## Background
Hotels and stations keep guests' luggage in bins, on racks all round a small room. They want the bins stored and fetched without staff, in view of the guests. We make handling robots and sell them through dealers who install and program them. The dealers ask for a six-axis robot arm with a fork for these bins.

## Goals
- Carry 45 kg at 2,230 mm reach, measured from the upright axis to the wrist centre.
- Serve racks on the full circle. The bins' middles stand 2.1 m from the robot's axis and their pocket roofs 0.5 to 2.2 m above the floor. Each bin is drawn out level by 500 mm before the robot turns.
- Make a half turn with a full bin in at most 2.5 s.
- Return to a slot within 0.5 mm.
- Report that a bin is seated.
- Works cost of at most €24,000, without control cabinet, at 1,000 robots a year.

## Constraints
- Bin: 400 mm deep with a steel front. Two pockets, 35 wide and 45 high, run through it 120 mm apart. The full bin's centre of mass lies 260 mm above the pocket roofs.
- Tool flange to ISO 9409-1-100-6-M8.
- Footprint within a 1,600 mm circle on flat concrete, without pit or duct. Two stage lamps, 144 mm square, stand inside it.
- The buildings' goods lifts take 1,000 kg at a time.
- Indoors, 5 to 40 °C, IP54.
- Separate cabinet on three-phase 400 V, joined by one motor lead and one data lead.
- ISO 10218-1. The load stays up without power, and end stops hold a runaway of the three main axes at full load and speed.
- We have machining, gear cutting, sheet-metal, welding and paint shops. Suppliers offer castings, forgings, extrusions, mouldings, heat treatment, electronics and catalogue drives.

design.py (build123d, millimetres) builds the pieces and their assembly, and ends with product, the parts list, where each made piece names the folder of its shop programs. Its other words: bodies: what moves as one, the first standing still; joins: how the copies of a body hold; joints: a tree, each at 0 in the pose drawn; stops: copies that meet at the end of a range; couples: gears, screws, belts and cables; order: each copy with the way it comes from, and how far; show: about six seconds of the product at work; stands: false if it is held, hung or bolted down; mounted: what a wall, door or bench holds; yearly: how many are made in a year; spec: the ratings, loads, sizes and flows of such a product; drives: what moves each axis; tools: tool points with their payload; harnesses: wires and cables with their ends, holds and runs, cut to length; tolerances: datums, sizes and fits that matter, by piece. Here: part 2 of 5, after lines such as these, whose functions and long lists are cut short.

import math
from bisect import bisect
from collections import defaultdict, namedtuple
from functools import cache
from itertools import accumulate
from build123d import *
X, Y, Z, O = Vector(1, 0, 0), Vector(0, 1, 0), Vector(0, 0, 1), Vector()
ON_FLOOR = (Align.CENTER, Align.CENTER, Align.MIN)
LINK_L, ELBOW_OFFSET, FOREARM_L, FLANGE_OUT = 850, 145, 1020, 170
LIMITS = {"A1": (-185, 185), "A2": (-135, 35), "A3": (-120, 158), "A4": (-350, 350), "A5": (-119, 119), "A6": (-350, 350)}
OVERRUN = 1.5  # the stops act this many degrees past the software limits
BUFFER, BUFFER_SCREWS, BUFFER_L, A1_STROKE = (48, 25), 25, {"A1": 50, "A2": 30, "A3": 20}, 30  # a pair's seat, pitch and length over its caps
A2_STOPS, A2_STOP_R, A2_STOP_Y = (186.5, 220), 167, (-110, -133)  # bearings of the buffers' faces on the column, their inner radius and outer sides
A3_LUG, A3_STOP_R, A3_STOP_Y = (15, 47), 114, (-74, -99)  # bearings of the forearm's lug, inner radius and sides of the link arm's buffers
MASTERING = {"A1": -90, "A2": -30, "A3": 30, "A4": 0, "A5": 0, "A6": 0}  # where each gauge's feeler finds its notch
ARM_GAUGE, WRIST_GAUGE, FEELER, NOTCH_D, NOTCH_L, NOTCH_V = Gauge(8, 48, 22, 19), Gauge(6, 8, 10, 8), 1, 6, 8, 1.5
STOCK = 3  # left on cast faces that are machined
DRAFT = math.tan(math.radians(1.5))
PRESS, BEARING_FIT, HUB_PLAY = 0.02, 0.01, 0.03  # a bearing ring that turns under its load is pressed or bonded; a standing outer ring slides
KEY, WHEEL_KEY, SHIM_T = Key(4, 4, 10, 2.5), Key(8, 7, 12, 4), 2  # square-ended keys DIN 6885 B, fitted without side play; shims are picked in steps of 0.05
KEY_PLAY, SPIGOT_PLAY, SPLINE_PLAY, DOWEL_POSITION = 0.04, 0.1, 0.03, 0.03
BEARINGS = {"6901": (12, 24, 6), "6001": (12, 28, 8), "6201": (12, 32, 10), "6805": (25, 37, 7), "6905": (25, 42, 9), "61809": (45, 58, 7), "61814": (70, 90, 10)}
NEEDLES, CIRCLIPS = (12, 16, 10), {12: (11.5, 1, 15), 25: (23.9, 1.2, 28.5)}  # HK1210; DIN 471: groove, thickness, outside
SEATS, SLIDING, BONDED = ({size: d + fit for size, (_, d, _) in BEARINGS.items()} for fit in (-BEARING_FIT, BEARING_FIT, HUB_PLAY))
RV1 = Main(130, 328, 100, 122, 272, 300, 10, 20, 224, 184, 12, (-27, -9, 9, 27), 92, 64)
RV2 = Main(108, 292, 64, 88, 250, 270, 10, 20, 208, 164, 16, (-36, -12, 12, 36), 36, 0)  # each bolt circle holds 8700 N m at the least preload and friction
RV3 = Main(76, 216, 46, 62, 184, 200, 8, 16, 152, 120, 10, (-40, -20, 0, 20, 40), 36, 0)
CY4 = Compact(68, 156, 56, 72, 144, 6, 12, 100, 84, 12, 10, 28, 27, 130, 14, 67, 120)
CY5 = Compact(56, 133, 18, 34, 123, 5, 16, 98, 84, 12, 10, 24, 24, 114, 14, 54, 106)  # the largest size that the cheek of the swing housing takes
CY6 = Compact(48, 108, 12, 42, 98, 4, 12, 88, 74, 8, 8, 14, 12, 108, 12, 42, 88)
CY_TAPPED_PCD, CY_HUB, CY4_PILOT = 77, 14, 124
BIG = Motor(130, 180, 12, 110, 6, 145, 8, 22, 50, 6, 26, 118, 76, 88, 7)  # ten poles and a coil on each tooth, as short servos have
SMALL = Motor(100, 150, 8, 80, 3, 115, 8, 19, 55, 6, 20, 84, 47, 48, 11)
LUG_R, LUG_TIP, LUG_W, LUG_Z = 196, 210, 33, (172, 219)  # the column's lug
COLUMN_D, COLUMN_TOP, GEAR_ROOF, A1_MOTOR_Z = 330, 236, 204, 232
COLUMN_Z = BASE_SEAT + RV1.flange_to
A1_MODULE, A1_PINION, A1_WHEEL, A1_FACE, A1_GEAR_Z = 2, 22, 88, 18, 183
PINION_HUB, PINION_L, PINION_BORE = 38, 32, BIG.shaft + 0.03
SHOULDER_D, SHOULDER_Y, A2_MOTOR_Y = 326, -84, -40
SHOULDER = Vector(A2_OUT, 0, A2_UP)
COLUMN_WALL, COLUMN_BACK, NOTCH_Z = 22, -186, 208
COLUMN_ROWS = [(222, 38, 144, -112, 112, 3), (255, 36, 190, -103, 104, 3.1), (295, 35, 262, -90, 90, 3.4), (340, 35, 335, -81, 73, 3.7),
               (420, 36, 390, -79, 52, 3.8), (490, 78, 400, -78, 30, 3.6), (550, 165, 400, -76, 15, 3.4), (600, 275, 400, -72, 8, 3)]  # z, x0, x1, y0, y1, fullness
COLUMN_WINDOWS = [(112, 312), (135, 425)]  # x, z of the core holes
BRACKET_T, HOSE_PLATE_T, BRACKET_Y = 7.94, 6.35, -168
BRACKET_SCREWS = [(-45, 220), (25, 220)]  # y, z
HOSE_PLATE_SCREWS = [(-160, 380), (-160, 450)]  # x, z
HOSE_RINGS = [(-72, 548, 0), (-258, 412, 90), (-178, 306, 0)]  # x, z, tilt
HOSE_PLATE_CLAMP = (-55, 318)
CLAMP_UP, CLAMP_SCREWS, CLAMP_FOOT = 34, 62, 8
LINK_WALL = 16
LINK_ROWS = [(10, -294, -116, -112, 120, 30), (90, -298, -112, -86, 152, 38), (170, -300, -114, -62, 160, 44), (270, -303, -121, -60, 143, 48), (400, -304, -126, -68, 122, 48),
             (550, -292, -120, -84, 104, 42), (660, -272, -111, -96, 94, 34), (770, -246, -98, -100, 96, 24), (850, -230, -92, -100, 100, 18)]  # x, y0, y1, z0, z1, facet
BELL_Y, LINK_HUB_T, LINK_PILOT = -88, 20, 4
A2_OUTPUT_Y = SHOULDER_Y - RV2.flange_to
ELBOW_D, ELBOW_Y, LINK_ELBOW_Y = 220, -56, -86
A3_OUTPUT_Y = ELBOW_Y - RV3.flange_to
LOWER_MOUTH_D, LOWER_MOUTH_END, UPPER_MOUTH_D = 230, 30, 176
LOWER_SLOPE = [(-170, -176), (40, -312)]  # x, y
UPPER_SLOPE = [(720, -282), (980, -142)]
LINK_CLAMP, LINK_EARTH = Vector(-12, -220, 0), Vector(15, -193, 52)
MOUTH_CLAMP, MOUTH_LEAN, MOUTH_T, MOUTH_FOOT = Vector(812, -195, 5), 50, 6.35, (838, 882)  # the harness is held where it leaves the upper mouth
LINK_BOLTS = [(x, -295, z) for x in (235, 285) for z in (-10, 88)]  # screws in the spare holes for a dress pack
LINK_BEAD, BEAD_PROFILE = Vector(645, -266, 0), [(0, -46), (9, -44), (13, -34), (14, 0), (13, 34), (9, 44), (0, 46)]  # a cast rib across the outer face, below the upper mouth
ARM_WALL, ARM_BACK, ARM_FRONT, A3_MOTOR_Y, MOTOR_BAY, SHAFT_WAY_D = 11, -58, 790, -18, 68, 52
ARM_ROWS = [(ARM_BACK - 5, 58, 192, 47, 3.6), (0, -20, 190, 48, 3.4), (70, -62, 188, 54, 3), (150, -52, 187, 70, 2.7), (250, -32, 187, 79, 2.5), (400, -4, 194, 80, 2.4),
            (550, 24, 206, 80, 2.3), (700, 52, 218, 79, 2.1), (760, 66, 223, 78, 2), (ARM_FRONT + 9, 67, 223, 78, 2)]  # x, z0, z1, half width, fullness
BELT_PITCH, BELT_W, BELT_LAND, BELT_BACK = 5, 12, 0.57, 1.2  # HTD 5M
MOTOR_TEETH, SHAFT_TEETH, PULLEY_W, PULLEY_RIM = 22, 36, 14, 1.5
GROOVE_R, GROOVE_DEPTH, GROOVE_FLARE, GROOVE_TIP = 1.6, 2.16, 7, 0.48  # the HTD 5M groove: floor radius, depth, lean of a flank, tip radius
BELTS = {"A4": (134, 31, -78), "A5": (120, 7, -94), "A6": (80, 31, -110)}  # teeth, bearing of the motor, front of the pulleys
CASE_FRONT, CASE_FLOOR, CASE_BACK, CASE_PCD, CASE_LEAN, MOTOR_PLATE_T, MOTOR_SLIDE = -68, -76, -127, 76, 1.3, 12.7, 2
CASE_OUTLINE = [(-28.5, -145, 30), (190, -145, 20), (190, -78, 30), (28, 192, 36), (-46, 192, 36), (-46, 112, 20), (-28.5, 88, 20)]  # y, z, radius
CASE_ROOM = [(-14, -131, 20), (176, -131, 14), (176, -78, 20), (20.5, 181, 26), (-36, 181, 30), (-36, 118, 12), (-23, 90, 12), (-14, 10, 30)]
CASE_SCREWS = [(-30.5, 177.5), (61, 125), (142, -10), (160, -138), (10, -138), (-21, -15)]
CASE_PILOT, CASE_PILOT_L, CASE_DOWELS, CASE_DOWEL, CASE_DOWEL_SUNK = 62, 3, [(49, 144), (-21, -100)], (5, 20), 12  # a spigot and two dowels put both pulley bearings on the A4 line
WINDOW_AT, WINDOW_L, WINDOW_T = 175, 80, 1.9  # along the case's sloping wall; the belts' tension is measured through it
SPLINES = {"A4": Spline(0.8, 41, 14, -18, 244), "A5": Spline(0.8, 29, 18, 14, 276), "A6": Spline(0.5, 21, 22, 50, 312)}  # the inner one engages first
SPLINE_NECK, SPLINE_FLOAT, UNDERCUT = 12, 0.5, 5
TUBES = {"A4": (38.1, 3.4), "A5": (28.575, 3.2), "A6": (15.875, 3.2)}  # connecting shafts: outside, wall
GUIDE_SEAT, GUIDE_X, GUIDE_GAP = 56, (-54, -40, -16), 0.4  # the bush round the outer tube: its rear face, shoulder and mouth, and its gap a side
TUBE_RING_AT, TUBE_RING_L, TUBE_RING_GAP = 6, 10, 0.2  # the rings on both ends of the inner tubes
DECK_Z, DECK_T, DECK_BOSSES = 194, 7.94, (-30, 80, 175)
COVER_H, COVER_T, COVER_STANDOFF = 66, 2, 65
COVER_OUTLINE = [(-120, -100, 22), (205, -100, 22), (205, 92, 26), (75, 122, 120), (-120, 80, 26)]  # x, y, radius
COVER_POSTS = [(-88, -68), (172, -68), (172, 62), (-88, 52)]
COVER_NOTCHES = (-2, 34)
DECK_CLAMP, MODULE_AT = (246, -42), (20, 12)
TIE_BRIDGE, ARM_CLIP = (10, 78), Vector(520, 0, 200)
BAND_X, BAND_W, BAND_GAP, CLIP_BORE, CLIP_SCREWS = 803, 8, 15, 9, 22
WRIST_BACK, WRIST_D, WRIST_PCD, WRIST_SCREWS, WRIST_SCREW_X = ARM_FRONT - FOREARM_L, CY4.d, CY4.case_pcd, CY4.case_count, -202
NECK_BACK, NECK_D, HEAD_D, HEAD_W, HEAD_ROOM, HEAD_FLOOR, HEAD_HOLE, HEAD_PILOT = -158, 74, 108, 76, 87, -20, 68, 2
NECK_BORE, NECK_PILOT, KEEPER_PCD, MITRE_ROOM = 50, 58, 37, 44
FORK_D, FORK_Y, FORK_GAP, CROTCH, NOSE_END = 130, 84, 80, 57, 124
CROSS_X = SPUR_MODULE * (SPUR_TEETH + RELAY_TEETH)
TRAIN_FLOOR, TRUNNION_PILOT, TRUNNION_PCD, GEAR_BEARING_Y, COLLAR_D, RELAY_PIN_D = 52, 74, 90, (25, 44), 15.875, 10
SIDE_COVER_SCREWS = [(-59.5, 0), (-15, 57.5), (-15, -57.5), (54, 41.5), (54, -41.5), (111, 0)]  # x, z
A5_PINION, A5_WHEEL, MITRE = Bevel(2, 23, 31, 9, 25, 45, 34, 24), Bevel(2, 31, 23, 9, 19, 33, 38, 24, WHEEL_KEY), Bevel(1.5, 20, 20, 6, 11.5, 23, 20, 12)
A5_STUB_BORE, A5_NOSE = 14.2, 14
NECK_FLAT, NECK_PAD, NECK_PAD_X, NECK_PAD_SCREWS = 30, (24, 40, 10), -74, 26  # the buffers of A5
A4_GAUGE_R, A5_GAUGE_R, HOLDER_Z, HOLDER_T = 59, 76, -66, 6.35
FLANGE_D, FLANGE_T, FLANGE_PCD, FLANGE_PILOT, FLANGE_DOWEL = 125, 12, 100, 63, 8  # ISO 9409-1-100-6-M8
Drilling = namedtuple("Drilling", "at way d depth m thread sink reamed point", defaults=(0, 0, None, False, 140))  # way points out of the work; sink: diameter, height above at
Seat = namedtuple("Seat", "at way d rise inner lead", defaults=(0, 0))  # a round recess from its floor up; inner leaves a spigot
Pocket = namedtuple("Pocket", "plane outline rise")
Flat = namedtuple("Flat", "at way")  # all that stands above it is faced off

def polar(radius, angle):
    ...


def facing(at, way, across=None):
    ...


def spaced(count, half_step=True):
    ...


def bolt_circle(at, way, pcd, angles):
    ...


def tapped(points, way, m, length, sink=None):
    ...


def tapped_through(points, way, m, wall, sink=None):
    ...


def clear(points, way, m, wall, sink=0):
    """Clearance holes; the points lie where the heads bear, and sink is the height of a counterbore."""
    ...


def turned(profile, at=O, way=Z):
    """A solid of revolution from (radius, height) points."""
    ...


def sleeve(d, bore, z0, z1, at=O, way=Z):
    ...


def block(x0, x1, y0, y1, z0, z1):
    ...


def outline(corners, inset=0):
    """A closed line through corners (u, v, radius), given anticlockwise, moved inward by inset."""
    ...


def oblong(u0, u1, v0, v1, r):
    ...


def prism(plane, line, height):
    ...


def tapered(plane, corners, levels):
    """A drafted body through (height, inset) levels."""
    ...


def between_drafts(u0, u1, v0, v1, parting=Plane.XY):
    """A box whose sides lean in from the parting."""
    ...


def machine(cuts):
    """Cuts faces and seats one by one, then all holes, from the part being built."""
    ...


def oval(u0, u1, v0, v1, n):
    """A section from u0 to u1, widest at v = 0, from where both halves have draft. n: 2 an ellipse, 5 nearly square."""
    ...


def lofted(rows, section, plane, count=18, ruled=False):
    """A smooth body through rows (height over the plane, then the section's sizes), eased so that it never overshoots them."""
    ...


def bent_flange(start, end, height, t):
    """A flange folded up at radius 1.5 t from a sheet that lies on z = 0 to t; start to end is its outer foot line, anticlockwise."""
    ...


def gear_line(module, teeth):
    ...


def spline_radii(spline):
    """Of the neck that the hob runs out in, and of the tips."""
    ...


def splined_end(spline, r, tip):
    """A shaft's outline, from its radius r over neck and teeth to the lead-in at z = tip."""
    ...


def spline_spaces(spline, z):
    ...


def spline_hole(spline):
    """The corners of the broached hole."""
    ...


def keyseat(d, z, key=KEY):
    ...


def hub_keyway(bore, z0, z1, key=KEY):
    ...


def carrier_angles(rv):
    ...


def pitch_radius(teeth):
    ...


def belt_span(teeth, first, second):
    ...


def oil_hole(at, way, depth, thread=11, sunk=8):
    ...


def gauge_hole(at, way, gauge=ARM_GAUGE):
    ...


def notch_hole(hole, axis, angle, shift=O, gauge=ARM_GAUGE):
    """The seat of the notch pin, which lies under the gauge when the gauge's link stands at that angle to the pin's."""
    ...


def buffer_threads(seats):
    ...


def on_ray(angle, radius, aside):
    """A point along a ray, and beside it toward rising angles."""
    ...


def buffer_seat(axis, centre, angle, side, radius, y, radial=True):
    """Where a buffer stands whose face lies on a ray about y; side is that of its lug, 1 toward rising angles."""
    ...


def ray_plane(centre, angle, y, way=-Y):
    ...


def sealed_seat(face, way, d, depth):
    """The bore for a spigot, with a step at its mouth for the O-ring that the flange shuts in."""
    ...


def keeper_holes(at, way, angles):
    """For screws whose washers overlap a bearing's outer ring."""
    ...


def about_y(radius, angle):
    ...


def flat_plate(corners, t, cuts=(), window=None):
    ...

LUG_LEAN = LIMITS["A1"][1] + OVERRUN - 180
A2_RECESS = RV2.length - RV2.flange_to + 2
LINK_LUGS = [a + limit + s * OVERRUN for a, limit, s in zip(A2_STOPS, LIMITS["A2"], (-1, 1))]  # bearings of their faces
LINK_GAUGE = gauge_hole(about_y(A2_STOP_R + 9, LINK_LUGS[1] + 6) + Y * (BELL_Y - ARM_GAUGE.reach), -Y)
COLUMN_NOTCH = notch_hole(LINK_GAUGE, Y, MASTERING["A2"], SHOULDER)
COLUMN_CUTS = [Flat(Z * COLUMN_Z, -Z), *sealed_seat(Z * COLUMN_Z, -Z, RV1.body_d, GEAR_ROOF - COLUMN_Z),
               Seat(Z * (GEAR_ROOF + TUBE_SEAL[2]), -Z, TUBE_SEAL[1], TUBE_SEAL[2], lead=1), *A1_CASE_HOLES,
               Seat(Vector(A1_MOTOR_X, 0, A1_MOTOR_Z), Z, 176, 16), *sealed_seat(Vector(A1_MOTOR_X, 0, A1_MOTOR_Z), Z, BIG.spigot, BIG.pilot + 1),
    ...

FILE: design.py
@cache
def column_skin():
    r, s = COLUMN_D / 2, SHOULDER_D / 2
    with BuildPart() as part:
        add(turned([(0, COLUMN_Z - 9), (r, COLUMN_Z - 9), (r, COLUMN_TOP - 10), (r - 3, COLUMN_TOP - 3), (r - 24, COLUMN_TOP + 6), (0, COLUMN_TOP + 6)]))
        add(Solid.make_loft([facing(Y * -reach, -Y) * outline(oblong(-w, w, LUG_Z[0] - 2 - lean, LUG_Z[1] + lean, 0))
                             for reach, w, lean in ((LUG_TIP - 50, LUG_W / 2 + 50 * math.tan(math.radians(LUG_LEAN)), 50 * DRAFT), (LUG_TIP, LUG_W / 2, 0))], ruled=True))  # the lug of A1
        add(between_drafts(-200, 200, COLUMN_Z - 6, COLUMN_TOP + 4, Plane.XZ), mode=Mode.INTERSECT)
        add(tapered(facing(O, -Y), oblong(COLUMN_BACK - 4, -90, 200, COLUMN_TOP + 2, 8), [(-74, 2), (0, 0), (74, 2)]))  # motor shelf
        add(lofted(COLUMN_ROWS, oval, Plane.XY))
        add(turned([(0, SHOULDER_Y - STOCK), (s - 8, SHOULDER_Y - STOCK), (s - 2, SHOULDER_Y + 12), (s, 0), (s - 3, 8), (s - 10, 14), (s - 22, 17), (0, 17)], SHOULDER, Y))
        add(tapered(ray_plane(SHOULDER, A2_STOPS[0], 0), oblong(A2_STOP_R, A2_STOP_R + BUFFER[0], BUFFER_L["A2"] - STOCK, 68, 3), [(60, -1.5), (-A2_STOP_Y[0], 0)]))  # the lug between the A2 buffers
        add(tapered(ray_plane(SHOULDER, A2_STOPS[1], 0), oblong(A2_STOP_R, A2_STOP_R + BUFFER[1] + 2, -62, STOCK - BUFFER_L["A2"], 3), [(60, -2), (-A2_STOP_Y[1], 0)]))
        add(tapered(facing(COLUMN_NOTCH[0].at, Y, about_y(1, LINK_LUGS[1] + 6 - MASTERING["A2"])), oblong(-26, 8, -8, 8, 6), [(1.5, 0), (-COLUMN_NOTCH[0].at.Y, -2), (8 - COLUMN_NOTCH[0].at.Y, 0)]))
    return part.part


@cache
def column_cores():
    """The gear room of A1, the hollow of the neck, and the rooms of the A2 reducer and motor; each runs out into its prints."""
    w = COLUMN_WALL
    gears = turned([(0, COLUMN_Z - 50), (RV1.body_d / 2 - STOCK, COLUMN_Z - 45), (RV1.body_d / 2 - STOCK, GEAR_ROOF - STOCK), (RV1.bore / 2 + 1, GEAR_ROOF - STOCK),
                    (RV1.bore / 2 + 1, COLUMN_TOP + 8), (24, COLUMN_TOP + 40), (0, COLUMN_TOP + 42)])
    rows = [(z, x0 + w * (1 + (z > 450) / 2), x1 - 2 * w, y0 + w, max(y1 - w, 4), n) for z, x0, x1, y0, y1, n in COLUMN_ROWS[1:7]]
    neck = lofted(rows, oval, Plane.XY, 8, ruled=True) - sleeve(SHOULDER_D - 24, 0, -120, 120, SHOULDER, Y)
    neck += [turned([(0, 0), (36, 0), (32, 135), (0, 135)], (x, 0, z), Y) for x, z in COLUMN_WINDOWS]
    floor = SHOULDER_Y + A2_RECESS - STOCK
    shoulder = turned([(0, -125), (RV2.body_d / 2 - 5, -125), (RV2.body_d / 2 - STOCK, floor), (BIG.spigot / 2 - STOCK, floor), (BIG.spigot / 2 - STOCK, A2_MOTOR_Y + STOCK),
                       (102, A2_MOTOR_Y + STOCK), (108, A2_MOTOR_Y + 9), (109, 0), (106, 100), (0, 100)], SHOULDER, Y)
    return [gears, neck, shoulder]


def make_column():
    with BuildPart() as part:
        add(column_skin())
        add(column_cores(), mode=Mode.SUBTRACT)
        machine(COLUMN_CUTS)
    return part.part


def keyway(motor, z0, z1, play=0.0):
    """DIN 6885 key or keyway, toward +x."""
    return block(0, motor.shaft / 2 + motor.key * 0.4 + 8 * play, -(motor.key + play) / 2, (motor.key + play) / 2, z0, z1)


PINION_HOLES = [h for a in (120, 240) for h in tapped_through([(*polar(PINION_HUB / 2, a), (A1_FACE + PINION_L) / 2)], Vector(polar(1, a)), 6, 8)]


def make_a1_pinion():
    with BuildPart() as part:
        add(prism(Plane.XY, gear_line(A1_MODULE, A1_PINION), A1_FACE))
        Cylinder(PINION_HUB / 2, PINION_L, align=ON_FLOOR)
        Cylinder(PINION_BORE / 2, PINION_L, align=ON_FLOOR, mode=Mode.SUBTRACT)
        add(keyway(BIG, 0, PINION_L, KEY_PLAY), mode=Mode.SUBTRACT)
        machine(PINION_HOLES)
    return part.part


# The hose bracket lies on its back: x along the column's y, y up, z forward.
BRACKET_X = COLUMN_BACK - BRACKET_T
BRACKET_EAR = (345, 485)
BRACKET_FLANGES = [((BRACKET_Y, BRACKET_EAR[1]), (BRACKET_Y, BRACKET_EAR[0]), 54)]
BRACKET_CUTS = [*clear([(y, z, BRACKET_T) for y, z in BRACKET_SCREWS], Z, 8, BRACKET_T),
                *tapped_through([(BRACKET_Y, z, x - BRACKET_X) for x, z in HOSE_PLATE_SCREWS], -X, 8, BRACKET_T)]
HOSE_PLATE_HOLES = clear([(x, z, HOSE_PLATE_T) for x, z in HOSE_PLATE_SCREWS], Z, 8, HOSE_PLATE_T)
GUIDE_HOLES = clear([(x, z, 0) for x, z, _ in HOSE_RINGS], -Z, 8, HOSE_PLATE_T)
HOSE_PLATE_CUTS = HOSE_PLATE_HOLES + GUIDE_HOLES + tapped_through([(HOSE_PLATE_CLAMP[0], HOSE_PLATE_CLAMP[1] + s * CLAMP_SCREWS / 2, HOSE_PLATE_T) for s in (-1, 1)], Z, 6, HOSE_PLATE_T)


def make_hose_bracket():
    fold, (low, high) = BRACKET_Y + 2.5 * BRACKET_T, BRACKET_EAR
    with BuildPart() as part:
        add(prism(Plane.XY, outline([(-70, 202, 10), (45, 202, 10), (45, 250, 20), (-70, high, 30), (fold, high, 0), (fold, low, 0), (fold + 25, low, 10), (-70, 270, 30)]), BRACKET_T))
        add(bent_flange(*BRACKET_FLANGES[0], BRACKET_T))
        machine(BRACKET_CUTS)
    return part.part


def make_hose_plate():
    with BuildPart() as part:
        add(prism(Plane.XY, outline([(-200, 284, 20), (-30, 270, 14), (-30, 480, 40), (-50, 572, 16), (-96, 572, 16), (-115, 495, 30), (-200, 470, 40), (-280, 434, 14), (-280, 388, 14), (-215, 360, 30)]), HOSE_PLATE_T))
        machine(HOSE_PLATE_CUTS)
    return part.part


# ================================================================ link arm: x from A2 to A3
ELBOW = X * LINK_L
A2_CARRIER_HOLES = clear(bolt_circle(Y * (A2_OUTPUT_Y - LINK_HUB_T), -Y, RV2.carrier_pcd, carrier_angles(RV2)), -Y, RV2.carrier_m, LINK_HUB_T, 5)
A2_CARRIER_HOLES = [h._replace(sink=(29, 110 if h.at.X > LOWER_MOUTH_END else 5)) for h in A2_CARRIER_HOLES]  # four are reached through the outer wall
A3_CARRIER_HOLES = clear(bolt_circle(ELBOW + Y * (A3_OUTPUT_Y - 15), -Y, RV3.carrier_pcd, carrier_angles(RV3)), -Y, 10, 15, 5)
A3_CARRIER_HOLES = [h._replace(sink=(19, 5)) for h in A3_CARRIER_HOLES]
LINK_EARTH_HOLE = tapped([LINK_EARTH], -Y, 6, 14, (21, 4))
A3_STOPS = [a - limit - s * OVERRUN for a, limit, s in zip(A3_LUG[::-1], LIMITS["A3"], (-1, 1))]  # bearings of the buffers' faces
LINK_BUFFERS = [buffer_seat("A3", ELBOW, a, s, A3_STOP_R + BUFFER[0] / 2, sum(A3_STOP_Y) / 2) for a, s in zip(A3_STOPS, (1, -1))]
ARM_GAUGE_WAY = about_y(1, A3_LUG[1] - 6)
ELBOW_GAUGE = gauge_hole(ARM_GAUGE_WAY * (A3_STOP_R + ARM_GAUGE.reach - 0.5) + Y * (LINK_ELBOW_Y - 5), ARM_GAUGE_WAY)
LINK_NOTCH = notch_hole(ELBOW_GAUGE, Y, MASTERING["A3"], ELBOW)
LINK_BOLT_HOLES = tapped_through(LINK_BOLTS, -Y, 8, LINK_WALL - 3, (15, 12))
MOUTH_Y, MOUTH_Z = A3_OUTPUT_Y - 16, MOUTH_CLAMP.Z - CLAMP_UP - MOUTH_T
MOUTH_WAY = Vector(polar(1, -MOUTH_LEAN))
MOUTH_FLANGES = [((MOUTH_FOOT[1], MOUTH_Y), (MOUTH_FOOT[0], MOUTH_Y), 45)]
MOUTH_HOLES = clear([(x, MOUTH_Y - MOUTH_T, 32) for x in (MOUTH_FOOT[0] + 11, MOUTH_FOOT[1] - 11)], -Y, 6, MOUTH_T)
MOUTH_CUTS = MOUTH_HOLES + tapped_through([Vector(MOUTH_CLAMP.X, MOUTH_CLAMP.Y, MOUTH_T) + Z.cross(MOUTH_WAY) * (s * CLAMP_SCREWS / 2) for s in (-1, 1)], Z, 6, MOUTH_T)
LINK_CUTS = [Seat(Y * BELL_Y, Y, 2 * (A2_STOP_R + BUFFER[0] + 8), 10), Seat(Y * (A2_OUTPUT_Y + LINK_PILOT), Y, RV2.body_d + 3, 3), Seat(Y * A2_OUTPUT_Y, Y, RV2.carrier_d, LINK_PILOT, lead=1),
             Seat(ELBOW + Y * LINK_ELBOW_Y, Y, ELBOW_D + 7, 20), Seat(ELBOW + Y * (A3_OUTPUT_Y + LINK_PILOT), Y, RV3.body_d + 6, 30),
             Seat(ELBOW + Y * A3_OUTPUT_Y, Y, RV3.carrier_d, LINK_PILOT, lead=1),
             Seat(LINK_CLAMP, -Y, 84, 4), *A2_CARRIER_HOLES, *A3_CARRIER_HOLES,
             *tapped([LINK_CLAMP + Z * (s * CLAMP_SCREWS / 2) for s in (-1, 1)], -Y, 6, 11), *LINK_GAUGE, *LINK_NOTCH, *buffer_threads(LINK_BUFFERS), *LINK_EARTH_HOLE, *LINK_BOLT_HOLES,
             Pocket(ray_plane(O, LINK_LUGS[1], BELL_Y - 50, Y), outline(oblong(A2_STOP_R - 10, A2_STOP_R + 45, 0, 26, 9)), 50),
             Seat(ELBOW + Y * MOUTH_Y, -Y, 96, 3), *tapped([h.at + Vector(0, MOUTH_T, MOUTH_Z) for h in MOUTH_HOLES], -Y, 6, 11.2)]


def link_section(y0, y1, z0, z1, facet, inset=0):
    """A box with two wide facets on its outer side, and draft from z = 0."""
    return outline([(y1, 0, 0), (y1 - z1 * DRAFT, z1, 34), (y0 + facet, z1, 26), (y0 + z1 * DRAFT, z1 - 0.8 * facet, 26), (y0, 0, 0),
                    (y0 - z0 * DRAFT, z0 + 0.8 * facet, 26), (y0 + facet, z0, 26), (y1 + z0 * DRAFT, z0, 34)], inset)


def beyond_slope(slope):
    """What lies outside one of the sloping ends; it is ridged at z = 0 for draft."""
    (x0, y0), (x1, y1) = slope
    return Solid.make_loft([Wire.make_polygon([(x0, y0 + lean, z), (x1, y1 + lean, z), (x1, -400, z), (x0, -400, z)]) for z, lean in ((-200, 6), (0, 0), (200, 6))], ruled=True)


def link_lugs():
    """Two lugs that meet the buffers of A2, and the rib that carries those of A3. The first lug and the rib reach the parting at z = 0."""
    back, reach = LINK_LUGS[0], A2_STOP_R + BUFFER[0] + 1
    gusset = [(100, 0), (186, 0), (182, 70), on_ray(back, reach, -22), on_ray(back, reach, 0), on_ray(back, 158, 0)]
    corner = on_ray(LINK_LUGS[1], A2_STOP_R + BUFFER[1] + 1, -STOCK)
    nose = [(corner[0] - 2, -120), corner, (-4, corner[1] - 5), (34, -150), (36, -120)]
    ends = [on_ray(a, r, s * BUFFER_L["A3"]) for a, s in zip(A3_STOPS, (1, -1)) for r in (A3_STOP_R - 9, A3_STOP_R + BUFFER[0] + 1)[::s]]
    rib = [*ends[:2], (ends[1][0] - 1, 0), *ends[2:], (ends[3][0] + 1, 0)]
    return [prism(facing(centre + Y * (y1 + 2), -Y), Wire.make_polygon(line), y1 - y0 + 4) & between_drafts(-300, 1200, y0, y1)
            for line, centre, y0, y1 in ((gusset, O, -150, BELL_Y + 7), (nose, O, BELL_Y - 52, BELL_Y + 7.5), (rib, ELBOW, -125, A3_STOP_Y[0] + 1))]


@cache
def link_skin():
    r, e = SHOULDER_D / 2, ELBOW_D / 2
    with BuildPart() as part:
        add(turned([(0, BELL_Y + 8), (r, BELL_Y + STOCK), (r, -118), (r - 4, -126), (r - 18, -160), (r - 26, -205), (r - 34, -296), (0, -300)], O, Y))
        add(lofted([(*row[:5], row[5] + 8) for row in LINK_ROWS], link_section, Plane.YZ))
        add(turned([(0, LINK_ELBOW_Y + 6), (e, LINK_ELBOW_Y + STOCK), (e, -112), (e - 3, -120), (e - 6, -262), (0, -265)], ELBOW, Y))
        add(link_lugs())
        add(turned(BEAD_PROFILE, LINK_BEAD))
        add([beyond_slope(LOWER_SLOPE), beyond_slope(UPPER_SLOPE)], mode=Mode.SUBTRACT)
    return part.part


@cache
def link_cores():
    """The cable way with its two mouths, and the bells over both reducers."""
    floor = A2_OUTPUT_Y - LINK_HUB_T - STOCK
    way = lofted([(*row[:5], row[5] + 8, LINK_WALL) for row in LINK_ROWS], link_section, Plane.YZ)
    way -= turned([(0, -80), (168, -80), (168, -125), (145, floor + 8), (137, floor), (0, floor)], O, Y)
    way -= sleeve(ELBOW_D + 4, 0, A3_OUTPUT_Y - 24, -60, ELBOW, Y)
    way -= block(LINK_L - 45, LINK_L + 50, -400, 0, -200, 200)
    way += sleeve(LOWER_MOUTH_D, 0, -340, floor, O, Y) & block(-200, LOWER_MOUTH_END, -400, 0, -200, 200)
    way += turned([(0, A3_OUTPUT_Y - 18), (UPPER_MOUTH_D / 2 - 8, A3_OUTPUT_Y - 18), (UPPER_MOUTH_D / 2, A3_OUTPUT_Y - 26), (UPPER_MOUTH_D / 2, -310), (0, -314)], ELBOW, Y)
    way -= prism(facing(LINK_CLAMP - Y * STOCK, Y), outline(oblong(-13, 13, -40, 40, 9)), 30)  # boss for the hose clamp
    seat = A2_OUTPUT_Y + LINK_PILOT + 2
    bell = turned([(0, -35), (150, -40), (150, -121), (131, -135), (130, seat + 3), (127, seat), (0, seat)], O, Y)
    cup = turned([(0, -40), (RV3.body_d / 2, -43), (RV3.body_d / 2, A3_OUTPUT_Y + 7), (0, A3_OUTPUT_Y + 7)], ELBOW, Y)
    return [way, bell, cup]


def make_link_arm():
    with BuildPart() as part:
        add(link_skin())
        add(link_cores(), mode=Mode.SUBTRACT)
        machine(LINK_CUTS)
    return part.part


def make_mouth_bracket():
    fold = MOUTH_Y - 2.5 * MOUTH_T
    with BuildPart() as part:
        add(prism(Plane.XY, outline([(MOUTH_FOOT[1], fold, 0), (MOUTH_FOOT[0], fold, 0), (MOUTH_FOOT[0], -158, 8), (773, -212, 6), (790, -232, 6), (MOUTH_FOOT[1], -156, 12)]), MOUTH_T))
        add(bent_flange(*MOUTH_FLANGES[0], MOUTH_T))
        machine(MOUTH_CUTS)
    return part.part


# ================================================================ forearm: from A3, x toward the wrist
A4_LINE = Z * ELBOW_OFFSET
ALONG_ARM = facing(O, X, Z)
A3_CASE_HOLES = tapped(bolt_circle(Y * ELBOW_Y, -Y, RV3.case_pcd, spaced(RV3.case_count, False)), -Y, 8, 17)
A3_MOTOR_HOLES = tapped(bolt_circle(Y * A3_MOTOR_Y, Y, BIG.pcd, spaced(4)), Y, 8, 15)
A3_RECESS = RV3.length - RV3.flange_to + 2
DECK_HOLES = tapped([(x, 0, DECK_Z) for x in DECK_BOSSES], Z, 8, 14, (36, 6))
ARM_OIL = oil_hole((0, A3_MOTOR_Y - 1, -80), Y, 24) + oil_hole((85, 40, 10), Y, 82, sunk=18)
ARM_EARTH = tapped_through([(260, 76, 80)], Y, 6, ARM_WALL, (21, 6))
ARM_LUG_CUTS = [Pocket(ray_plane(O, a, A3_STOP_Y[0] + 2), outline(oblong(A3_STOP_R - 14, A3_STOP_R + 62, *sorted((0, s * 24)), 9)), BUFFER[1] + 2) for a, s in zip(A3_LUG, (-1, 1))]
ARM_CUTS = [Seat(Y * ELBOW_Y, -Y, 2 * A3_STOP_R, 44), *sealed_seat(Y * ELBOW_Y, -Y, RV3.body_d, A3_RECESS), *A3_CASE_HOLES, *ELBOW_GAUGE, *ARM_LUG_CUTS, *ARM_EARTH,
            Pocket(facing(Y * A3_MOTOR_Y, Y), outline(oblong(-125, MOTOR_BAY, -MOTOR_BAY, 125, 14)), 4),
            Pocket(facing(Y * (CASE_OUTLINE[0][0] - 1.5), Y), outline(oblong(-125, CASE_FRONT + 2, -110, 110, 10)), 16),  # room for the belt case
            *sealed_seat(Y * A3_MOTOR_Y, Y, BIG.spigot, 23), *A3_MOTOR_HOLES, *ARM_OIL,
            Flat(A4_LINE + X * (ARM_FRONT + 4), X), Seat(A4_LINE + X * ARM_FRONT, X, WRIST_D + 14, 4, inner=CY4_PILOT - SPIGOT_PLAY, lead=1),
            *tapped(bolt_circle(A4_LINE + X * ARM_FRONT, X, WRIST_PCD, spaced(WRIST_SCREWS)), X, 6, 14),
            Seat(A4_LINE + X * ARM_BACK, -X, 98, 6), *tapped(bolt_circle(A4_LINE + X * ARM_BACK, -X, CASE_PCD, spaced(6)), -X, 6, 15), *DECK_HOLES,
            Seat(A4_LINE + X * GUIDE_X[0], -X, CASE_PILOT, GUIDE_X[0] - ARM_BACK, lead=0.5), Seat(A4_LINE + X * GUIDE_X[1], -X, GUIDE_SEAT, GUIDE_X[1] - GUIDE_X[0]),
            Seat(ARM_CLIP, Z, 38, 7), *tapped_through([ARM_CLIP + Y * (s * CLIP_SCREWS / 2) for s in (-1, 1)], Z, 4, ARM_WALL)]

def arm_section(z0, z1, half, n):
    return oval(z0, z1, -half, half, n)


@cache
def arm_skin():
    e, tip = ELBOW_D / 2, A3_STOP_R + BUFFER[0] - 1
    lug = [(*on_ray(a, r, aside), 4) for a, r, aside in ((A3_LUG[0], e - 2, -STOCK), (A3_LUG[0], tip, -STOCK), (sum(A3_LUG) / 2, tip, 0), (A3_LUG[1], tip, STOCK), (A3_LUG[1], e - 2, STOCK))]
    with BuildPart() as part:
        add(lofted(ARM_ROWS, arm_section, ALONG_ARM, 30))
        add(between_drafts(ARM_BACK - 4, ARM_FRONT + 8, -200, 300, Plane.XZ), mode=Mode.INTERSECT)
        add(turned([(0, ELBOW_Y - STOCK), (e - 1.5, ELBOW_Y - STOCK), (e, 0), (e - 3, 3), (0, 3)], O, Y))
        add([turned([(0, 172), (18, 172), (15, DECK_Z + STOCK), (0, DECK_Z + STOCK + 1)], X * x) for x in DECK_BOSSES])
        add(tapered(facing(O, -Y), lug, [(40, -1.5), (-A3_STOP_Y[1] - 1.5, 0)]))  # it meets the buffers of A3
    return part.part


@cache
def arm_cores():
    """The hollow with the way for the shafts, and the bay of the A3 motor."""
    w = ARM_WALL
    hollow = lofted([(x, z0 + w, z1 - w - 4 * (x < 200), half - w, n) for x, z0, z1, half, n in ARM_ROWS[2:-1]], arm_section, ALONG_ARM)
    hollow -= block(0, ELBOW_D / 2 + 12, -100, 100, -100, 250)
    hollow += turned([(0, ARM_BACK - 62), (SHAFT_WAY_D / 2, ARM_BACK - 60), (SHAFT_WAY_D / 2, 200), (0, 200)], A4_LINE, X)
    hollow += turned([(0, 740), (52, 740), (52, ARM_FRONT + 90), (0, ARM_FRONT + 93)], A4_LINE, X)
    hollow += prism(Plane.YZ.offset(ARM_BACK + 24), outline(oblong(-26, 32, 86, 171, 20)), 220)
    edge, back = MOTOR_BAY + 4, ARM_BACK - 1
    bay = tapered(facing(O, Y), [(-150, -104, 8), (back, -104, 2), (back, -edge, 4), (edge, -edge, 16), (edge, 150, 16), (-150, 150, 16)], [(A3_MOTOR_Y + STOCK, 0.5), (0, 0), (80, 1.5)])
    return [hollow, bay]


def make_arm_housing():
    with BuildPart() as part:
        add(arm_skin())
        add(arm_cores(), mode=Mode.SUBTRACT)
        machine(ARM_CUTS)
    return part.part


WRIST_MOTORS = {axis: Vector(0, *polar(belt_span(teeth, SHAFT_TEETH, MOTOR_TEETH), bearing - 90)) + A4_LINE for axis, (teeth, bearing, _) in BELTS.items()}
CASE_HOLES = clear(bolt_circle(A4_LINE + X * (CASE_FLOOR + 6), -X, CASE_PCD, spaced(6)), -X, 6, 15, CASE_FLOOR + 6 - CASE_BACK)
CASE_SLOPE = (Vector(0, *CASE_OUTLINE[3][:2]) - Vector(0, *CASE_OUTLINE[2][:2])).normalized()
WINDOW = Plane(Vector(CASE_FRONT, *CASE_OUTLINE[2][:2]) + CASE_SLOPE * WINDOW_AT, CASE_SLOPE, CASE_SLOPE.cross(X) - X * (CASE_LEAN / (CASE_FRONT - CASE_BACK + STOCK)))
WINDOW_HOLES = clear([(s * (WINDOW_L / 2 + 10), (CASE_BACK - CASE_FRONT) / 2, WINDOW_T) for s in (-1, 1)], Z, 5, WINDOW_T)
CASE_DOWEL_HOLES = [Drilling(Vector(CASE_BACK, y, z), -X, CASE_DOWEL[0], CASE_DOWEL_SUNK, reamed=True) for y, z in CASE_DOWELS]
CASE_TIP = ARM_BACK + CASE_PILOT_L
CASE_CUTS = [Flat(X * CASE_TIP, X), Seat(A4_LINE + X * ARM_BACK, X, 100, CASE_PILOT_L, inner=CASE_PILOT - HUB_PLAY, lead=0.5), *CASE_DOWEL_HOLES,
             Flat(X * CASE_BACK, -X), Seat(A4_LINE + X * (CASE_FLOOR + BEARINGS["61809"][2]), -X, SLIDING["61809"], BEARINGS["61809"][2], lead=0.5),
             Seat(A4_LINE + X * (CASE_FLOOR + 6), X, SHAFT_WAY_D + 2, CASE_TIP - CASE_FLOOR - 6), *CASE_HOLES, *tapped([(CASE_BACK, y, z) for y, z in CASE_SCREWS], -X, 5, 14),
             *tapped_through([WINDOW.from_local_coords(h.at - Z * WINDOW_T) for h in WINDOW_HOLES], WINDOW.z_dir, 5, 12)]
PLATE_HOLES = clear([(y, z, 0) for y, z in CASE_SCREWS], -Z, 5, MOTOR_PLATE_T)
TAIL_X = BELTS["A6"][2] - PULLEY_W - SHIM_T - BEARINGS["6201"][2]
PLATE_X = CASE_BACK - MOTOR_PLATE_T
PLATE_CUTS = [*clear([(y, z, MOTOR_PLATE_T) for y, z in CASE_SCREWS], Z, 5, MOTOR_PLATE_T),
              *[Drilling(Vector(y, z, MOTOR_PLATE_T), Z, CASE_DOWEL[0] + 0.02, CASE_DOWEL[1] - CASE_DOWEL_SUNK + 0.5, reamed=True) for y, z in CASE_DOWELS],
              *[h for p in WRIST_MOTORS.values() for h in tapped_through(bolt_circle((p.Y, p.Z, MOTOR_PLATE_T), Z, SMALL.pcd, spaced(4)), Z, 5, MOTOR_PLATE_T)]]
TAIL_SEAT = Seat(Vector(0, ELBOW_OFFSET, TAIL_X - PLATE_X - 0.3), Z, SLIDING["6201"], CASE_BACK - TAIL_X + 0.3, lead=0.5)  # the pulleys float 0.3 between case and plate
TAIL_RELIEF = Seat(TAIL_SEAT.at - Z, Z, 27, 1)  # only the outer ring meets the floor


@cache
def belt_case_casting():
    notch = [(-WINDOW_L / 2, -20, 0), (WINDOW_L / 2, -20, 0), (WINDOW_L / 2, 20, 0), (-WINDOW_L / 2, 20, 0)]
    with BuildPart() as part:
        add(tapered(Plane.YZ, CASE_OUTLINE, [(CASE_BACK - STOCK, CASE_LEAN), (CASE_FRONT, 0)]))
        add(turned([(0, CASE_FRONT), (45.5, CASE_FRONT), (45, CASE_TIP + STOCK), (0, CASE_TIP + STOCK)], A4_LINE, X))
        add(tapered(Plane.YZ, CASE_ROOM, [(CASE_BACK - STOCK - 1, -0.3), (CASE_FLOOR - 1, 1), (CASE_FLOOR, 2)]), mode=Mode.SUBTRACT)
        add(tapered(facing(WINDOW.origin, X, CASE_SLOPE), notch, [(CASE_BACK - STOCK - 1 - CASE_FRONT, 0), (CASE_FLOOR - 2 - CASE_FRONT, 2)]), mode=Mode.SUBTRACT)
    return part.part


def make_belt_case():
    with BuildPart() as part:
        add(belt_case_casting())
        machine(CASE_CUTS)
    return part.part


def make_belt_cover():
    return flat_plate(oblong(-WINDOW_L / 2 - 18, WINDOW_L / 2 + 18, CASE_BACK - CASE_FRONT + 0.5, -0.5, 4), WINDOW_T, WINDOW_HOLES)


def make_motor_plate():
    """Each motor slides on its screws to tension its belt."""
    with BuildPart() as part:
        add(prism(Plane.XY, outline([*CASE_OUTLINE[:2], (190, -26, 10), (159, -26, 8), (120, 39, 10), (120, 90, 10), (89, 90, 8), *CASE_OUTLINE[3:]]), MOTOR_PLATE_T))
        with Locations(*[(p.Y, p.Z) for p in WRIST_MOTORS.values()]):
            Cylinder(SMALL.spigot / 2 + MOTOR_SLIDE, MOTOR_PLATE_T, align=ON_FLOOR, mode=Mode.SUBTRACT)
        machine([TAIL_SEAT, TAIL_RELIEF, *PLATE_CUTS])
    return part.part


def rim_profile(teeth):
    """The outside of a pulley, flanged at z = 0."""
    r = round(pitch_radius(teeth) - BELT_LAND, 2)
    return [(r + 3, 0), (r + 3, PULLEY_RIM), (r, PULLEY_RIM), (r, PULLEY_W - 0.3), (r - 0.3, PULLEY_W)]


def mouth(d, face, floor):
    """A bore's outline from its lead-in to its floor."""
    return [(d / 2 + 0.3, face), (d / 2, face + math.copysign(0.3, floor - face)), (d / 2, floor)]


# The three pulleys nest in each other as one beam, which lies in a bearing at each end: in the belt case and in the motor plate.
HUB_TIP, HUB_FLOOR, HUB_D, A5_BOSS = BELTS["A4"][2] - SPLINES["A4"].rear, -26, BEARINGS["61809"][0] + BEARING_FIT, 8
HUB_SHOULDER = BELTS["A4"][2] - CASE_FLOOR
PULLEY_BORES = {"A4": [(BONDED["6805"], HUB_FLOOR)], "A5": [(A5_PINION.bore - PRESS, -A5_BOSS), (BONDED["6001"], PULLEY_W - BEARINGS["6001"][2])], "A6": [(MITRE.bore - BEARING_FIT, 0)]}
PULLEYS = {"A4": [(CY4.bore / 2, HUB_TIP), *[(r, -z) for r, z in splined_end(SPLINES["A4"], HUB_D / 2 - 0.3, -HUB_TIP)[::-1]], (HUB_D / 2 - 0.3, -11), (HUB_D / 2, -10), (HUB_D / 2, HUB_SHOULDER),
                  (24, HUB_SHOULDER), (24, 0), *rim_profile(SHAFT_TEETH), *mouth(BONDED["6805"], PULLEY_W, HUB_FLOOR), (16.5, HUB_FLOOR), (16.5, HUB_FLOOR - 2), (CY4.bore / 2, HUB_FLOOR - 2)],
           "A5": [*mouth(PULLEY_BORES["A5"][0][0], -A5_BOSS, PULLEY_BORES["A5"][1][1])[::-1], (17, -A5_BOSS), (17, 0), *rim_profile(SHAFT_TEETH), *mouth(BONDED["6001"], PULLEY_W, PULLEY_BORES["A5"][1][1])],
           "A6": [*mouth(PULLEY_BORES["A6"][0][0], 0, 1)[1::-1], *rim_profile(SHAFT_TEETH), *mouth(PULLEY_BORES["A6"][0][0], PULLEY_W, 0)[:2]]}


def groove_side(teeth, inset=0):
    """Half of the groove that lies on +x, moved into it by inset: its floor, both ends of the flank, and the middle and end of the tip's round."""
    rim = round(pitch_radius(teeth) - BELT_LAND, 2)
    centre, along, across = X * (rim - GROOVE_DEPTH + GROOVE_R), Vector(polar(1, GROOVE_FLARE)), Vector(polar(1, GROOVE_FLARE + 90))
    beside = centre + across * (GROOVE_R + GROOVE_TIP)
    tip = beside + along * (math.sqrt((rim - GROOVE_TIP) ** 2 - beside.dot(across) ** 2) - beside.dot(along))
    return [*(centre + way * (GROOVE_R - inset) for way in (-X, across)), *(tip + way.normalized() * (GROOVE_TIP + inset) for way in (-across, tip.normalized() - across, tip))]


def groove_line(teeth):
    floor, *left = groove_side(teeth)
    right = [Vector(p.X, -p.Y) for p in left]
    edges = [Edge.make_three_point_arc(left[1], floor, right[1]), Edge.make_line(left[3] + X, right[3] + X)]
    return Wire(edges + [edge for side in (left, right) for edge in (Edge.make_three_point_arc(*side[1:]), Edge.make_line(side[3], side[3] + X))])


def pulley(profile, teeth, slots):
    with BuildPart() as part:
        add(turned(profile))
        with BuildSketch(Plane.XY.offset(PULLEY_RIM)):
            with PolarLocations(0, teeth):
                add(Face(groove_line(teeth)))
        extrude(amount=PULLEY_W, mode=Mode.SUBTRACT)
        add(slots, mode=Mode.SUBTRACT)
    return part.part


def make_a4_pulley():
    return pulley(PULLEYS["A4"], SHAFT_TEETH, spline_spaces(SPLINES["A4"], HUB_TIP))


def make_a5_pulley():
    return pulley(PULLEYS["A5"], SHAFT_TEETH, hub_keyway(A5_PINION.bore, -A5_BOSS, PULLEY_W))


def make_a6_pulley():
    return pulley(PULLEYS["A6"], SHAFT_TEETH, hub_keyway(MITRE.bore, 0, PULLEY_W))


def plain_turned(profile, cuts=(), spline=None):
    with BuildPart() as part:
        with BuildSketch(Plane.XZ):
            Polygon(*profile, align=None)
        revolve(axis=Axis.Z)
        machine(cuts)
        if spline:
            add(spline_spaces(spline, max(z for _, z in profile) - spline.length), mode=Mode.SUBTRACT)
    return part.part


Shaft = namedtuple("Shaft", "profile cuts spline", defaults=[None])
JOURNAL = {"A5": (BEARINGS["6805"][0] + BEARING_FIT) / 2, "A6": (MITRE.bore + BEARING_FIT) / 2}  # radii


def clip_groove(d, z):
    groove, t, _ = CIRCLIPS[d]
    r = (d + BEARING_FIT) / 2
    return [(r, z), (groove / 2, z), (groove / 2, z + t + 0.1), (r, z + t + 0.1)]


def end_thread(z, way):
    return tapped([Z * z], way, 4, 10)


def a5_stub(length, groove=()):
    """A keyed nose at z = 0, which touches the outer ring only of the bearing before it; a needle bearing sits in the splined end.
    The wall is too thin for an 8 x 7 key, so the hub is pressed on and the small key backs the fit up."""
    nose, r, bore = A5_PINION.bore / 2, JOURNAL["A5"], A5_STUB_BORE / 2
    floor = length - NEEDLES[2] - 1
    return Shaft([(10, 0), (nose - 0.5, 0), (nose, 0.5), (nose, A5_NOSE), (r, A5_NOSE + 1), *groove, *splined_end(SPLINES["A5"], r, length),
                  *mouth(NEEDLES[1] - PRESS, length, floor), (bore, floor), (bore, 1.6), (10, 1.6)], [keyseat(2 * nose, A5_NOSE / 2 + 0.5)], SPLINES["A5"])


def a6_stub(length, cuts, groove=()):
    r = JOURNAL["A6"]
    return Shaft([(0, 0), (r - 0.5, 0), (r, 0.5), *groove, *splined_end(SPLINES["A6"], r, length), (0, length)], cuts, SPLINES["A6"])


A5_STUB_X = BELTS["A5"][2] - PULLEY_BORES["A5"][1][1]
PULLEY_SHAFTS = {"A5": a5_stub(SPLINES["A5"].rear - A5_STUB_X), "A6": a6_stub(SPLINES["A6"].rear - TAIL_X, [keyseat(MITRE.bore, BELTS["A6"][2] - PULLEY_W / 2 - TAIL_X)])}
NEST_BEARINGS = (BELTS["A5"][2] + A5_BOSS + SHIM_T, BELTS["A4"][2] - HUB_FLOOR - BEARINGS["6805"][2])  # their rear faces
SPACER_L = NEST_BEARINGS[1] - NEST_BEARINGS[0] - BEARINGS["6805"][2]
SPACER_PROFILE = [(12.6, 0), (14, 0), (14.25, 0.25), (14.25, SPACER_L - 0.25), (14, SPACER_L), (12.6, SPACER_L)]


def make_a5_pulley_shaft():
    return plain_turned(*PULLEY_SHAFTS["A5"])


def make_a6_pulley_shaft():
    return plain_turned(*PULLEY_SHAFTS["A6"])


def make_bearing_spacer():
    return plain_turned(SPACER_PROFILE)


# Three tubes float on splines between the pulleys and the wrist. They whirl at 4500 rpm or more, and run at 2750 at most.
SHAFT_L = {axis: FOREARM_L - s.front - s.rear + 2 * s.length for axis, s in SPLINES.items()}


def tube_end(axis):
    """The radii of a tube's bore and of the undercut that the broach runs out in, and the depth of the undercut's far wall. The mouth is chamfered to the same radius."""
    (d, wall), spline = TUBES[axis], SPLINES[axis]
    return d / 2 - wall, round(spline_radii(spline)[1] + 0.5 * spline.module + 0.1, 1), spline.length + SPLINE_FLOAT


def connecting_shaft(axis):
    (bore, undercut, depth), length = tube_end(axis), SHAFT_L[axis]
    half = [(TUBES[axis][0] / 2, 0), (undercut, 0), (bore, undercut - bore), (bore, depth - UNDERCUT), (undercut, depth - UNDERCUT), (undercut, depth), (bore, depth)]
    with BuildPart() as part:
        with BuildSketch(Plane.XZ):
            Polygon(*half, *[(r, length - z) for r, z in half[::-1]], align=None)
        revolve(axis=Axis.Z)
        with BuildSketch(Plane.XY, Plane.XY.offset(length - depth + 1)):
            Polygon(*spline_hole(SPLINES[axis]), align=None)
        extrude(amount=depth - 1, mode=Mode.SUBTRACT)
    return part.part


# The guides run clear. With the drive taken off they keep the tubes' ends within 0.4, 0.6 and 0.8 of the axis, and the mouths catch 2.4, 2.4 and 1.6.
def ring_profile(axis, outer):
    bore, r = (TUBES[axis][0] + 0.1) / 2, round(tube_end(outer)[0] - TUBE_RING_GAP, 2)
    return [(bore, 0), (r - 0.6, 0), (r, 2), (r, TUBE_RING_L - 2), (r - 0.6, TUBE_RING_L), (bore, TUBE_RING_L)]


def guide_profile():
    """z runs forward; the funnel faces the wrist, from where the tubes come in."""
    (rear, shoulder, front), r, bore = GUIDE_X, GUIDE_SEAT / 2 + 0.04, TUBES["A4"][0] / 2 + GUIDE_GAP
    return [(23, rear), (r, rear), (r, shoulder - 1), (r - 0.5, shoulder), (24.5, shoulder), (24.5, front), (24, front), (bore, front - 8), (bore, shoulder), (23, shoulder - 3)]


RING_PROFILES = {"A5": ring_profile("A5", "A4"), "A6": ring_profile("A6", "A5")}


def make_a5_guide_ring():
    return plain_turned(RING_PROFILES["A5"])


def make_a6_guide_ring():
    return plain_turned(RING_PROFILES["A6"])


def make_tube_guide():
    return plain_turned(guide_profile())


def make_a4_shaft():
    return connecting_shaft("A4")


def make_a5_shaft():
    return connecting_shaft("A5")


def make_a6_shaft():
    return connecting_shaft("A6")


MODULE_SCREWS = [(MODULE_AT[0] + u, MODULE_AT[1]) for u in (-22, 22)]
DECK_CUTS = [*clear([(x, 0, DECK_T) for x in DECK_BOSSES], Z, 8, DECK_T),
             *tapped_through([(x, y, DECK_T) for x, y in COVER_POSTS] + [(DECK_CLAMP[0] + s * CLAMP_SCREWS / 2, DECK_CLAMP[1], DECK_T) for s in (-1, 1)], Z, 6, DECK_T),
             *tapped_through([(x, y, DECK_T) for x, y in MODULE_SCREWS], Z, 4, DECK_T)]
COVER_LEVELS = [(0, 0), (COVER_H - 14, 4), (COVER_H - 7, 6), (COVER_H - 2, 11), (COVER_H, 18)]  # height, inset
COVER_HOLES = clear([(x, y, COVER_H) for x, y in COVER_POSTS], Z, 6, COVER_T)
COVER_CUTS = COVER_HOLES + [Pocket(facing(X * (COVER_OUTLINE[1][0] - 6), X), outline(oblong(y - 12, y + 12, -14, 23, 10)), 6) for y in COVER_NOTCHES]


def make_elbow_deck():
    with BuildPart() as part:
        add(prism(Plane.XY, outline(COVER_OUTLINE), DECK_T))
        add(prism(Plane.XY, outline(oblong(150, DECK_CLAMP[0] + 42, DECK_CLAMP[1] - 18, DECK_CLAMP[1] + 18, 8)), DECK_T))  # tongue for the hose clamp
        with Locations(*[(TIE_BRIDGE[0], TIE_BRIDGE[1] + s * 8) for s in (-1, 1)]):
            Box(12, 8, DECK_T, align=ON_FLOOR, mode=Mode.SUBTRACT)  # tie bridge
        machine(DECK_CUTS)
    return part.part


def cover_inside():
    return tapered(Plane.XY, COVER_OUTLINE, [(h - drop * COVER_T, inset + shift * COVER_T) for (h, inset), drop, shift in zip(COVER_LEVELS, (0, 0.15, 0.5, 0.9, 1), (1, 1, 0.9, 0.5, 0.15))])


def make_elbow_cover():
    with BuildPart() as part:
        add(tapered(Plane.XY, COVER_OUTLINE, COVER_LEVELS))
        add(cover_inside(), mode=Mode.SUBTRACT)
        machine(COVER_CUTS)
    return part.part


# ================================================================ wrist
# The wrist housing is turned about z, which points forward from the forearm's end. It sits on the A4 reducer's body, and its screws clamp that reducer's flange to the forearm.
HOUSING_L, HOUSING_BACK, HOUSING_BORE = NECK_BACK - 2 - WRIST_BACK, CY4.case_to - CY4.case_from, CY4.body_d + SPIGOT_PLAY
HOUSING_LIP = NECK_BACK - CY4.body_from - WRIST_BACK + 0.5
HOUSING_PROFILE = [(HOUSING_BORE / 2, HOUSING_BACK + 1), (HOUSING_BORE / 2 + 1, HOUSING_BACK), (WRIST_D / 2 - 0.5, HOUSING_BACK), (WRIST_D / 2, HOUSING_BACK + 0.5), (WRIST_D / 2, 26), (70, 40),
                   (68, HOUSING_L - 6), (64, HOUSING_L), (CY4.carrier_d / 2 + 1, HOUSING_L), (CY4.carrier_d / 2 + 1, HOUSING_LIP), (HOUSING_BORE / 2, HOUSING_LIP)]
HOUSING_HOLES = clear(bolt_circle(Z * (WRIST_SCREW_X - WRIST_BACK), Z, WRIST_PCD, spaced(WRIST_SCREWS)), Z, 6, WRIST_SCREW_X - WRIST_BACK - HOUSING_BACK, NECK_BACK - WRIST_SCREW_X)
BENCH_HOLES = clear(bolt_circle(Z * (CY4.case_to - 8), Z, WRIST_PCD, (90, 270)), Z, 4, HOUSING_BACK - 8, 8)  # two screws keep reducer and housing together off the robot
NECK_GAUGE = gauge_hole((NECK_BACK + WRIST_GAUGE.reach, A4_GAUGE_R, 0), X, WRIST_GAUGE)
HOUSING_NOTCH = [Drilling(Vector(A4_GAUGE_R, 0, HOUSING_L + 0.5), Z, NOTCH_D, NOTCH_L + 1, reamed=True)]
HOUSING_CUTS = HOUSING_HOLES + HOUSING_NOTCH + tapped(bolt_circle(Z * HOUSING_BACK, -Z, WRIST_PCD, (90, 270)), -Z, 4, 9.5)


def make_wrist_housing():
    return plain_turned(HOUSING_PROFILE, HOUSING_CUTS)


A5_FACE, SLEEVE_FRONT = HEAD_PILOT - HEAD_W / 2, -A5_PINION.back - SHIM_T
NECK_OIL = oil_hole(X * (HEAD_D / 2 - 1.5), X, 18, 13)
NECK_PADS = [facing((NECK_PAD_X, 0, s * NECK_FLAT), Z * s) for s in (1, -1)]
NECK_PAD_HOLES = clear([(0, s * NECK_PAD_SCREWS / 2, 3) for s in (-1, 1)], Z, 4, 3, NECK_PAD[2])
SWING_GAUGE = gauge_hole((-A5_GAUGE_R, FORK_GAP / 2 + WRIST_GAUGE.reach, 0), Y, WRIST_GAUGE)
NECK_NOTCH = notch_hole(SWING_GAUGE, Y, MASTERING["A5"], gauge=WRIST_GAUGE)
NECK_CUTS = [Seat(Y * (HEAD_W / 2), Y, HEAD_D + 10, 8), Seat(Y * (HEAD_W / 2 - 10), Y, SEATS["61814"], 10, lead=0.5), Seat(Y * HEAD_FLOOR, Y, HEAD_ROOM, HEAD_W / 2 - 10 - HEAD_FLOOR), *NECK_OIL,
             Seat(-Y * (HEAD_W / 2), -Y, HEAD_D + 10, 8), Seat(Y * A5_FACE, -Y, CY5.carrier_d, HEAD_PILOT, lead=0.5), Seat(Y * (HEAD_FLOOR + 1), -Y, HEAD_HOLE, HEAD_FLOOR + 1 - A5_FACE, lead=0.5),
             *tapped(bolt_circle(Y * A5_FACE, -Y, CY5.carrier_pcd, spaced(CY5.carrier_count)), -Y, 6, 11),
             Flat(X * NECK_BACK, -X), Seat(X * (NECK_BACK + 4), -X, NECK_PILOT, 4, lead=0.5), Seat(X * (SLEEVE_FRONT + 2), -X, NECK_BORE, SLEEVE_FRONT - 2 - NECK_BACK, lead=0.5),
             Seat(X * -22, -X, NECK_BORE - 0.5, -24 - SLEEVE_FRONT), *tapped(bolt_circle(X * NECK_BACK, -X, CY4.carrier_pcd, spaced(CY4.carrier_count)), -X, 6, 14),
             *[Pocket(pad, outline(oblong(-NECK_PAD[0] / 2 - 1, NECK_PAD[0] / 2 + 1, -32, 32, 9)), 8) for pad in NECK_PADS],
             *[h for pad in NECK_PADS for h in tapped_through([pad.from_local_coords((h.at.X, h.at.Y)) for h in NECK_PAD_HOLES], pad.z_dir, 4, 11)],
             Pocket(facing(Y * (A4_GAUGE_R - 6), Y), outline(oblong(NECK_GAUGE[0].at.X, -125, -20, 20, 9)), 16), *NECK_GAUGE, *NECK_NOTCH]


@cache
def neck_casting():
    r, w = NECK_D / 2, HEAD_W / 2 + STOCK + 0.5
    with BuildPart() as part:
        add(sleeve(HEAD_D, 0, -w - 2, w + 2, O, Y) & between_drafts(-HEAD_D, HEAD_D, -w, w))
        add(turned([(0, NECK_BACK - 5), (58, NECK_BACK - 5), (58, -141), (54, -136), (44, -133), (40, -126), (r, -85), (r - 1, -20), (0, -20)], O, X))
        add(sleeve(16, 0, -5, WRIST_GAUGE.reach + STOCK, Vector(NECK_BACK, A4_GAUGE_R - 1), X) & between_drafts(2 * NECK_BACK, NECK_GAUGE[0].at.X + 2, 0, HEAD_D))  # ear for the gauge
        add(between_drafts(NECK_BACK - STOCK - 0.5, HEAD_D, -HEAD_D, HEAD_D), mode=Mode.INTERSECT)
    return part.part


def neck_core():
    r, floor, hole, bore = HEAD_ROOM / 2 - STOCK, HEAD_FLOOR + STOCK, HEAD_HOLE / 2 - STOCK, NECK_BORE / 2 - STOCK
    head = turned([(0, -80), (hole, -80), (hole, floor), (r, floor + 1), (r, 90), (0, 90)], O, Y)
    return head.fuse(turned([(0, -210), (bore, -210), (bore, 0), (0, 0)], O, X)) & between_drafts(-200, 100, -70, 80)


def make_wrist_neck():
    with BuildPart() as part:
        add(neck_casting())
        add(neck_core(), mode=Mode.SUBTRACT)
        machine(NECK_CUTS)
    return part.part


def carrier_pilot(cy, bore):
    """The start of a profile: a spigot for the centring bore of a wrist reducer."""
    r = (cy.bore + CY_HUB) / 2
    return [(bore / 2, -1.5), (r - 0.3, -1.5), (r, -1.2), (r, 0)]


# The sleeve centres the neck on the A4 reducer, and holds both pinion shafts as a cartridge.
SLEEVE_L = SLEEVE_FRONT - NECK_BACK
SLEEVE_FLOORS = (10, SLEEVE_L - BEARINGS["6905"][2])
SLEEVE_PROFILE = [*mouth(SLIDING["6805"], -1.5, SLEEVE_FLOORS[0])[::-1], *carrier_pilot(CY4, 0)[1:], (NECK_PILOT / 2 - 0.2, 0), (NECK_PILOT / 2 - 0.2, 4), (NECK_BORE / 2 - 0.02, 4),
                  (NECK_BORE / 2 - 0.02, SLEEVE_L - 1), (NECK_BORE / 2 - 0.5, SLEEVE_L), *mouth(SLIDING["6905"], SLEEVE_L, SLEEVE_FLOORS[1]), (17, SLEEVE_FLOORS[1]), (17, SLEEVE_FLOORS[0])]


def make_neck_sleeve():
    return plain_turned(SLEEVE_PROFILE)


A5_LIP, A5_PILOT = A5_FACE - CY5.case_from, CY5.case_from - CY5.body_from + 0.5
A6_OUTPUT = FLANGE_OUT - FLANGE_T
A6_SEAT = A6_OUTPUT - CY6.case_to
TRUNNION_HOLES = tapped_through(bolt_circle(Y * TRAIN_FLOOR, Y, TRUNNION_PCD, spaced(6)), Y, 5, TRAIN_FLOOR - FORK_GAP / 2)
SIDE_COVER_HOLES = tapped([(x, FORK_Y, z) for x, z in SIDE_COVER_SCREWS], Y, 4, 11)
SWING_OIL = oil_hole((98, 0, 56), Z, 40) + oil_hole((CROSS_X, -69, 0), -Y, 50)  # the second also lets the key in to the cross shaft's end screw
SWING_KEEPERS = keeper_holes(Vector(CROSS_X, TRAIN_FLOOR), Y, (130, 230))
HOLDER_HOLES = clear([(NOSE_END - 18, s * 7, HOLDER_T) for s in (-1, 1)], Z, 4, HOLDER_T)
HOLDER_GAUGE = gauge_hole((FLANGE_OUT - FLANGE_T / 2, 0, HOLDER_T), Z, WRIST_GAUGE)
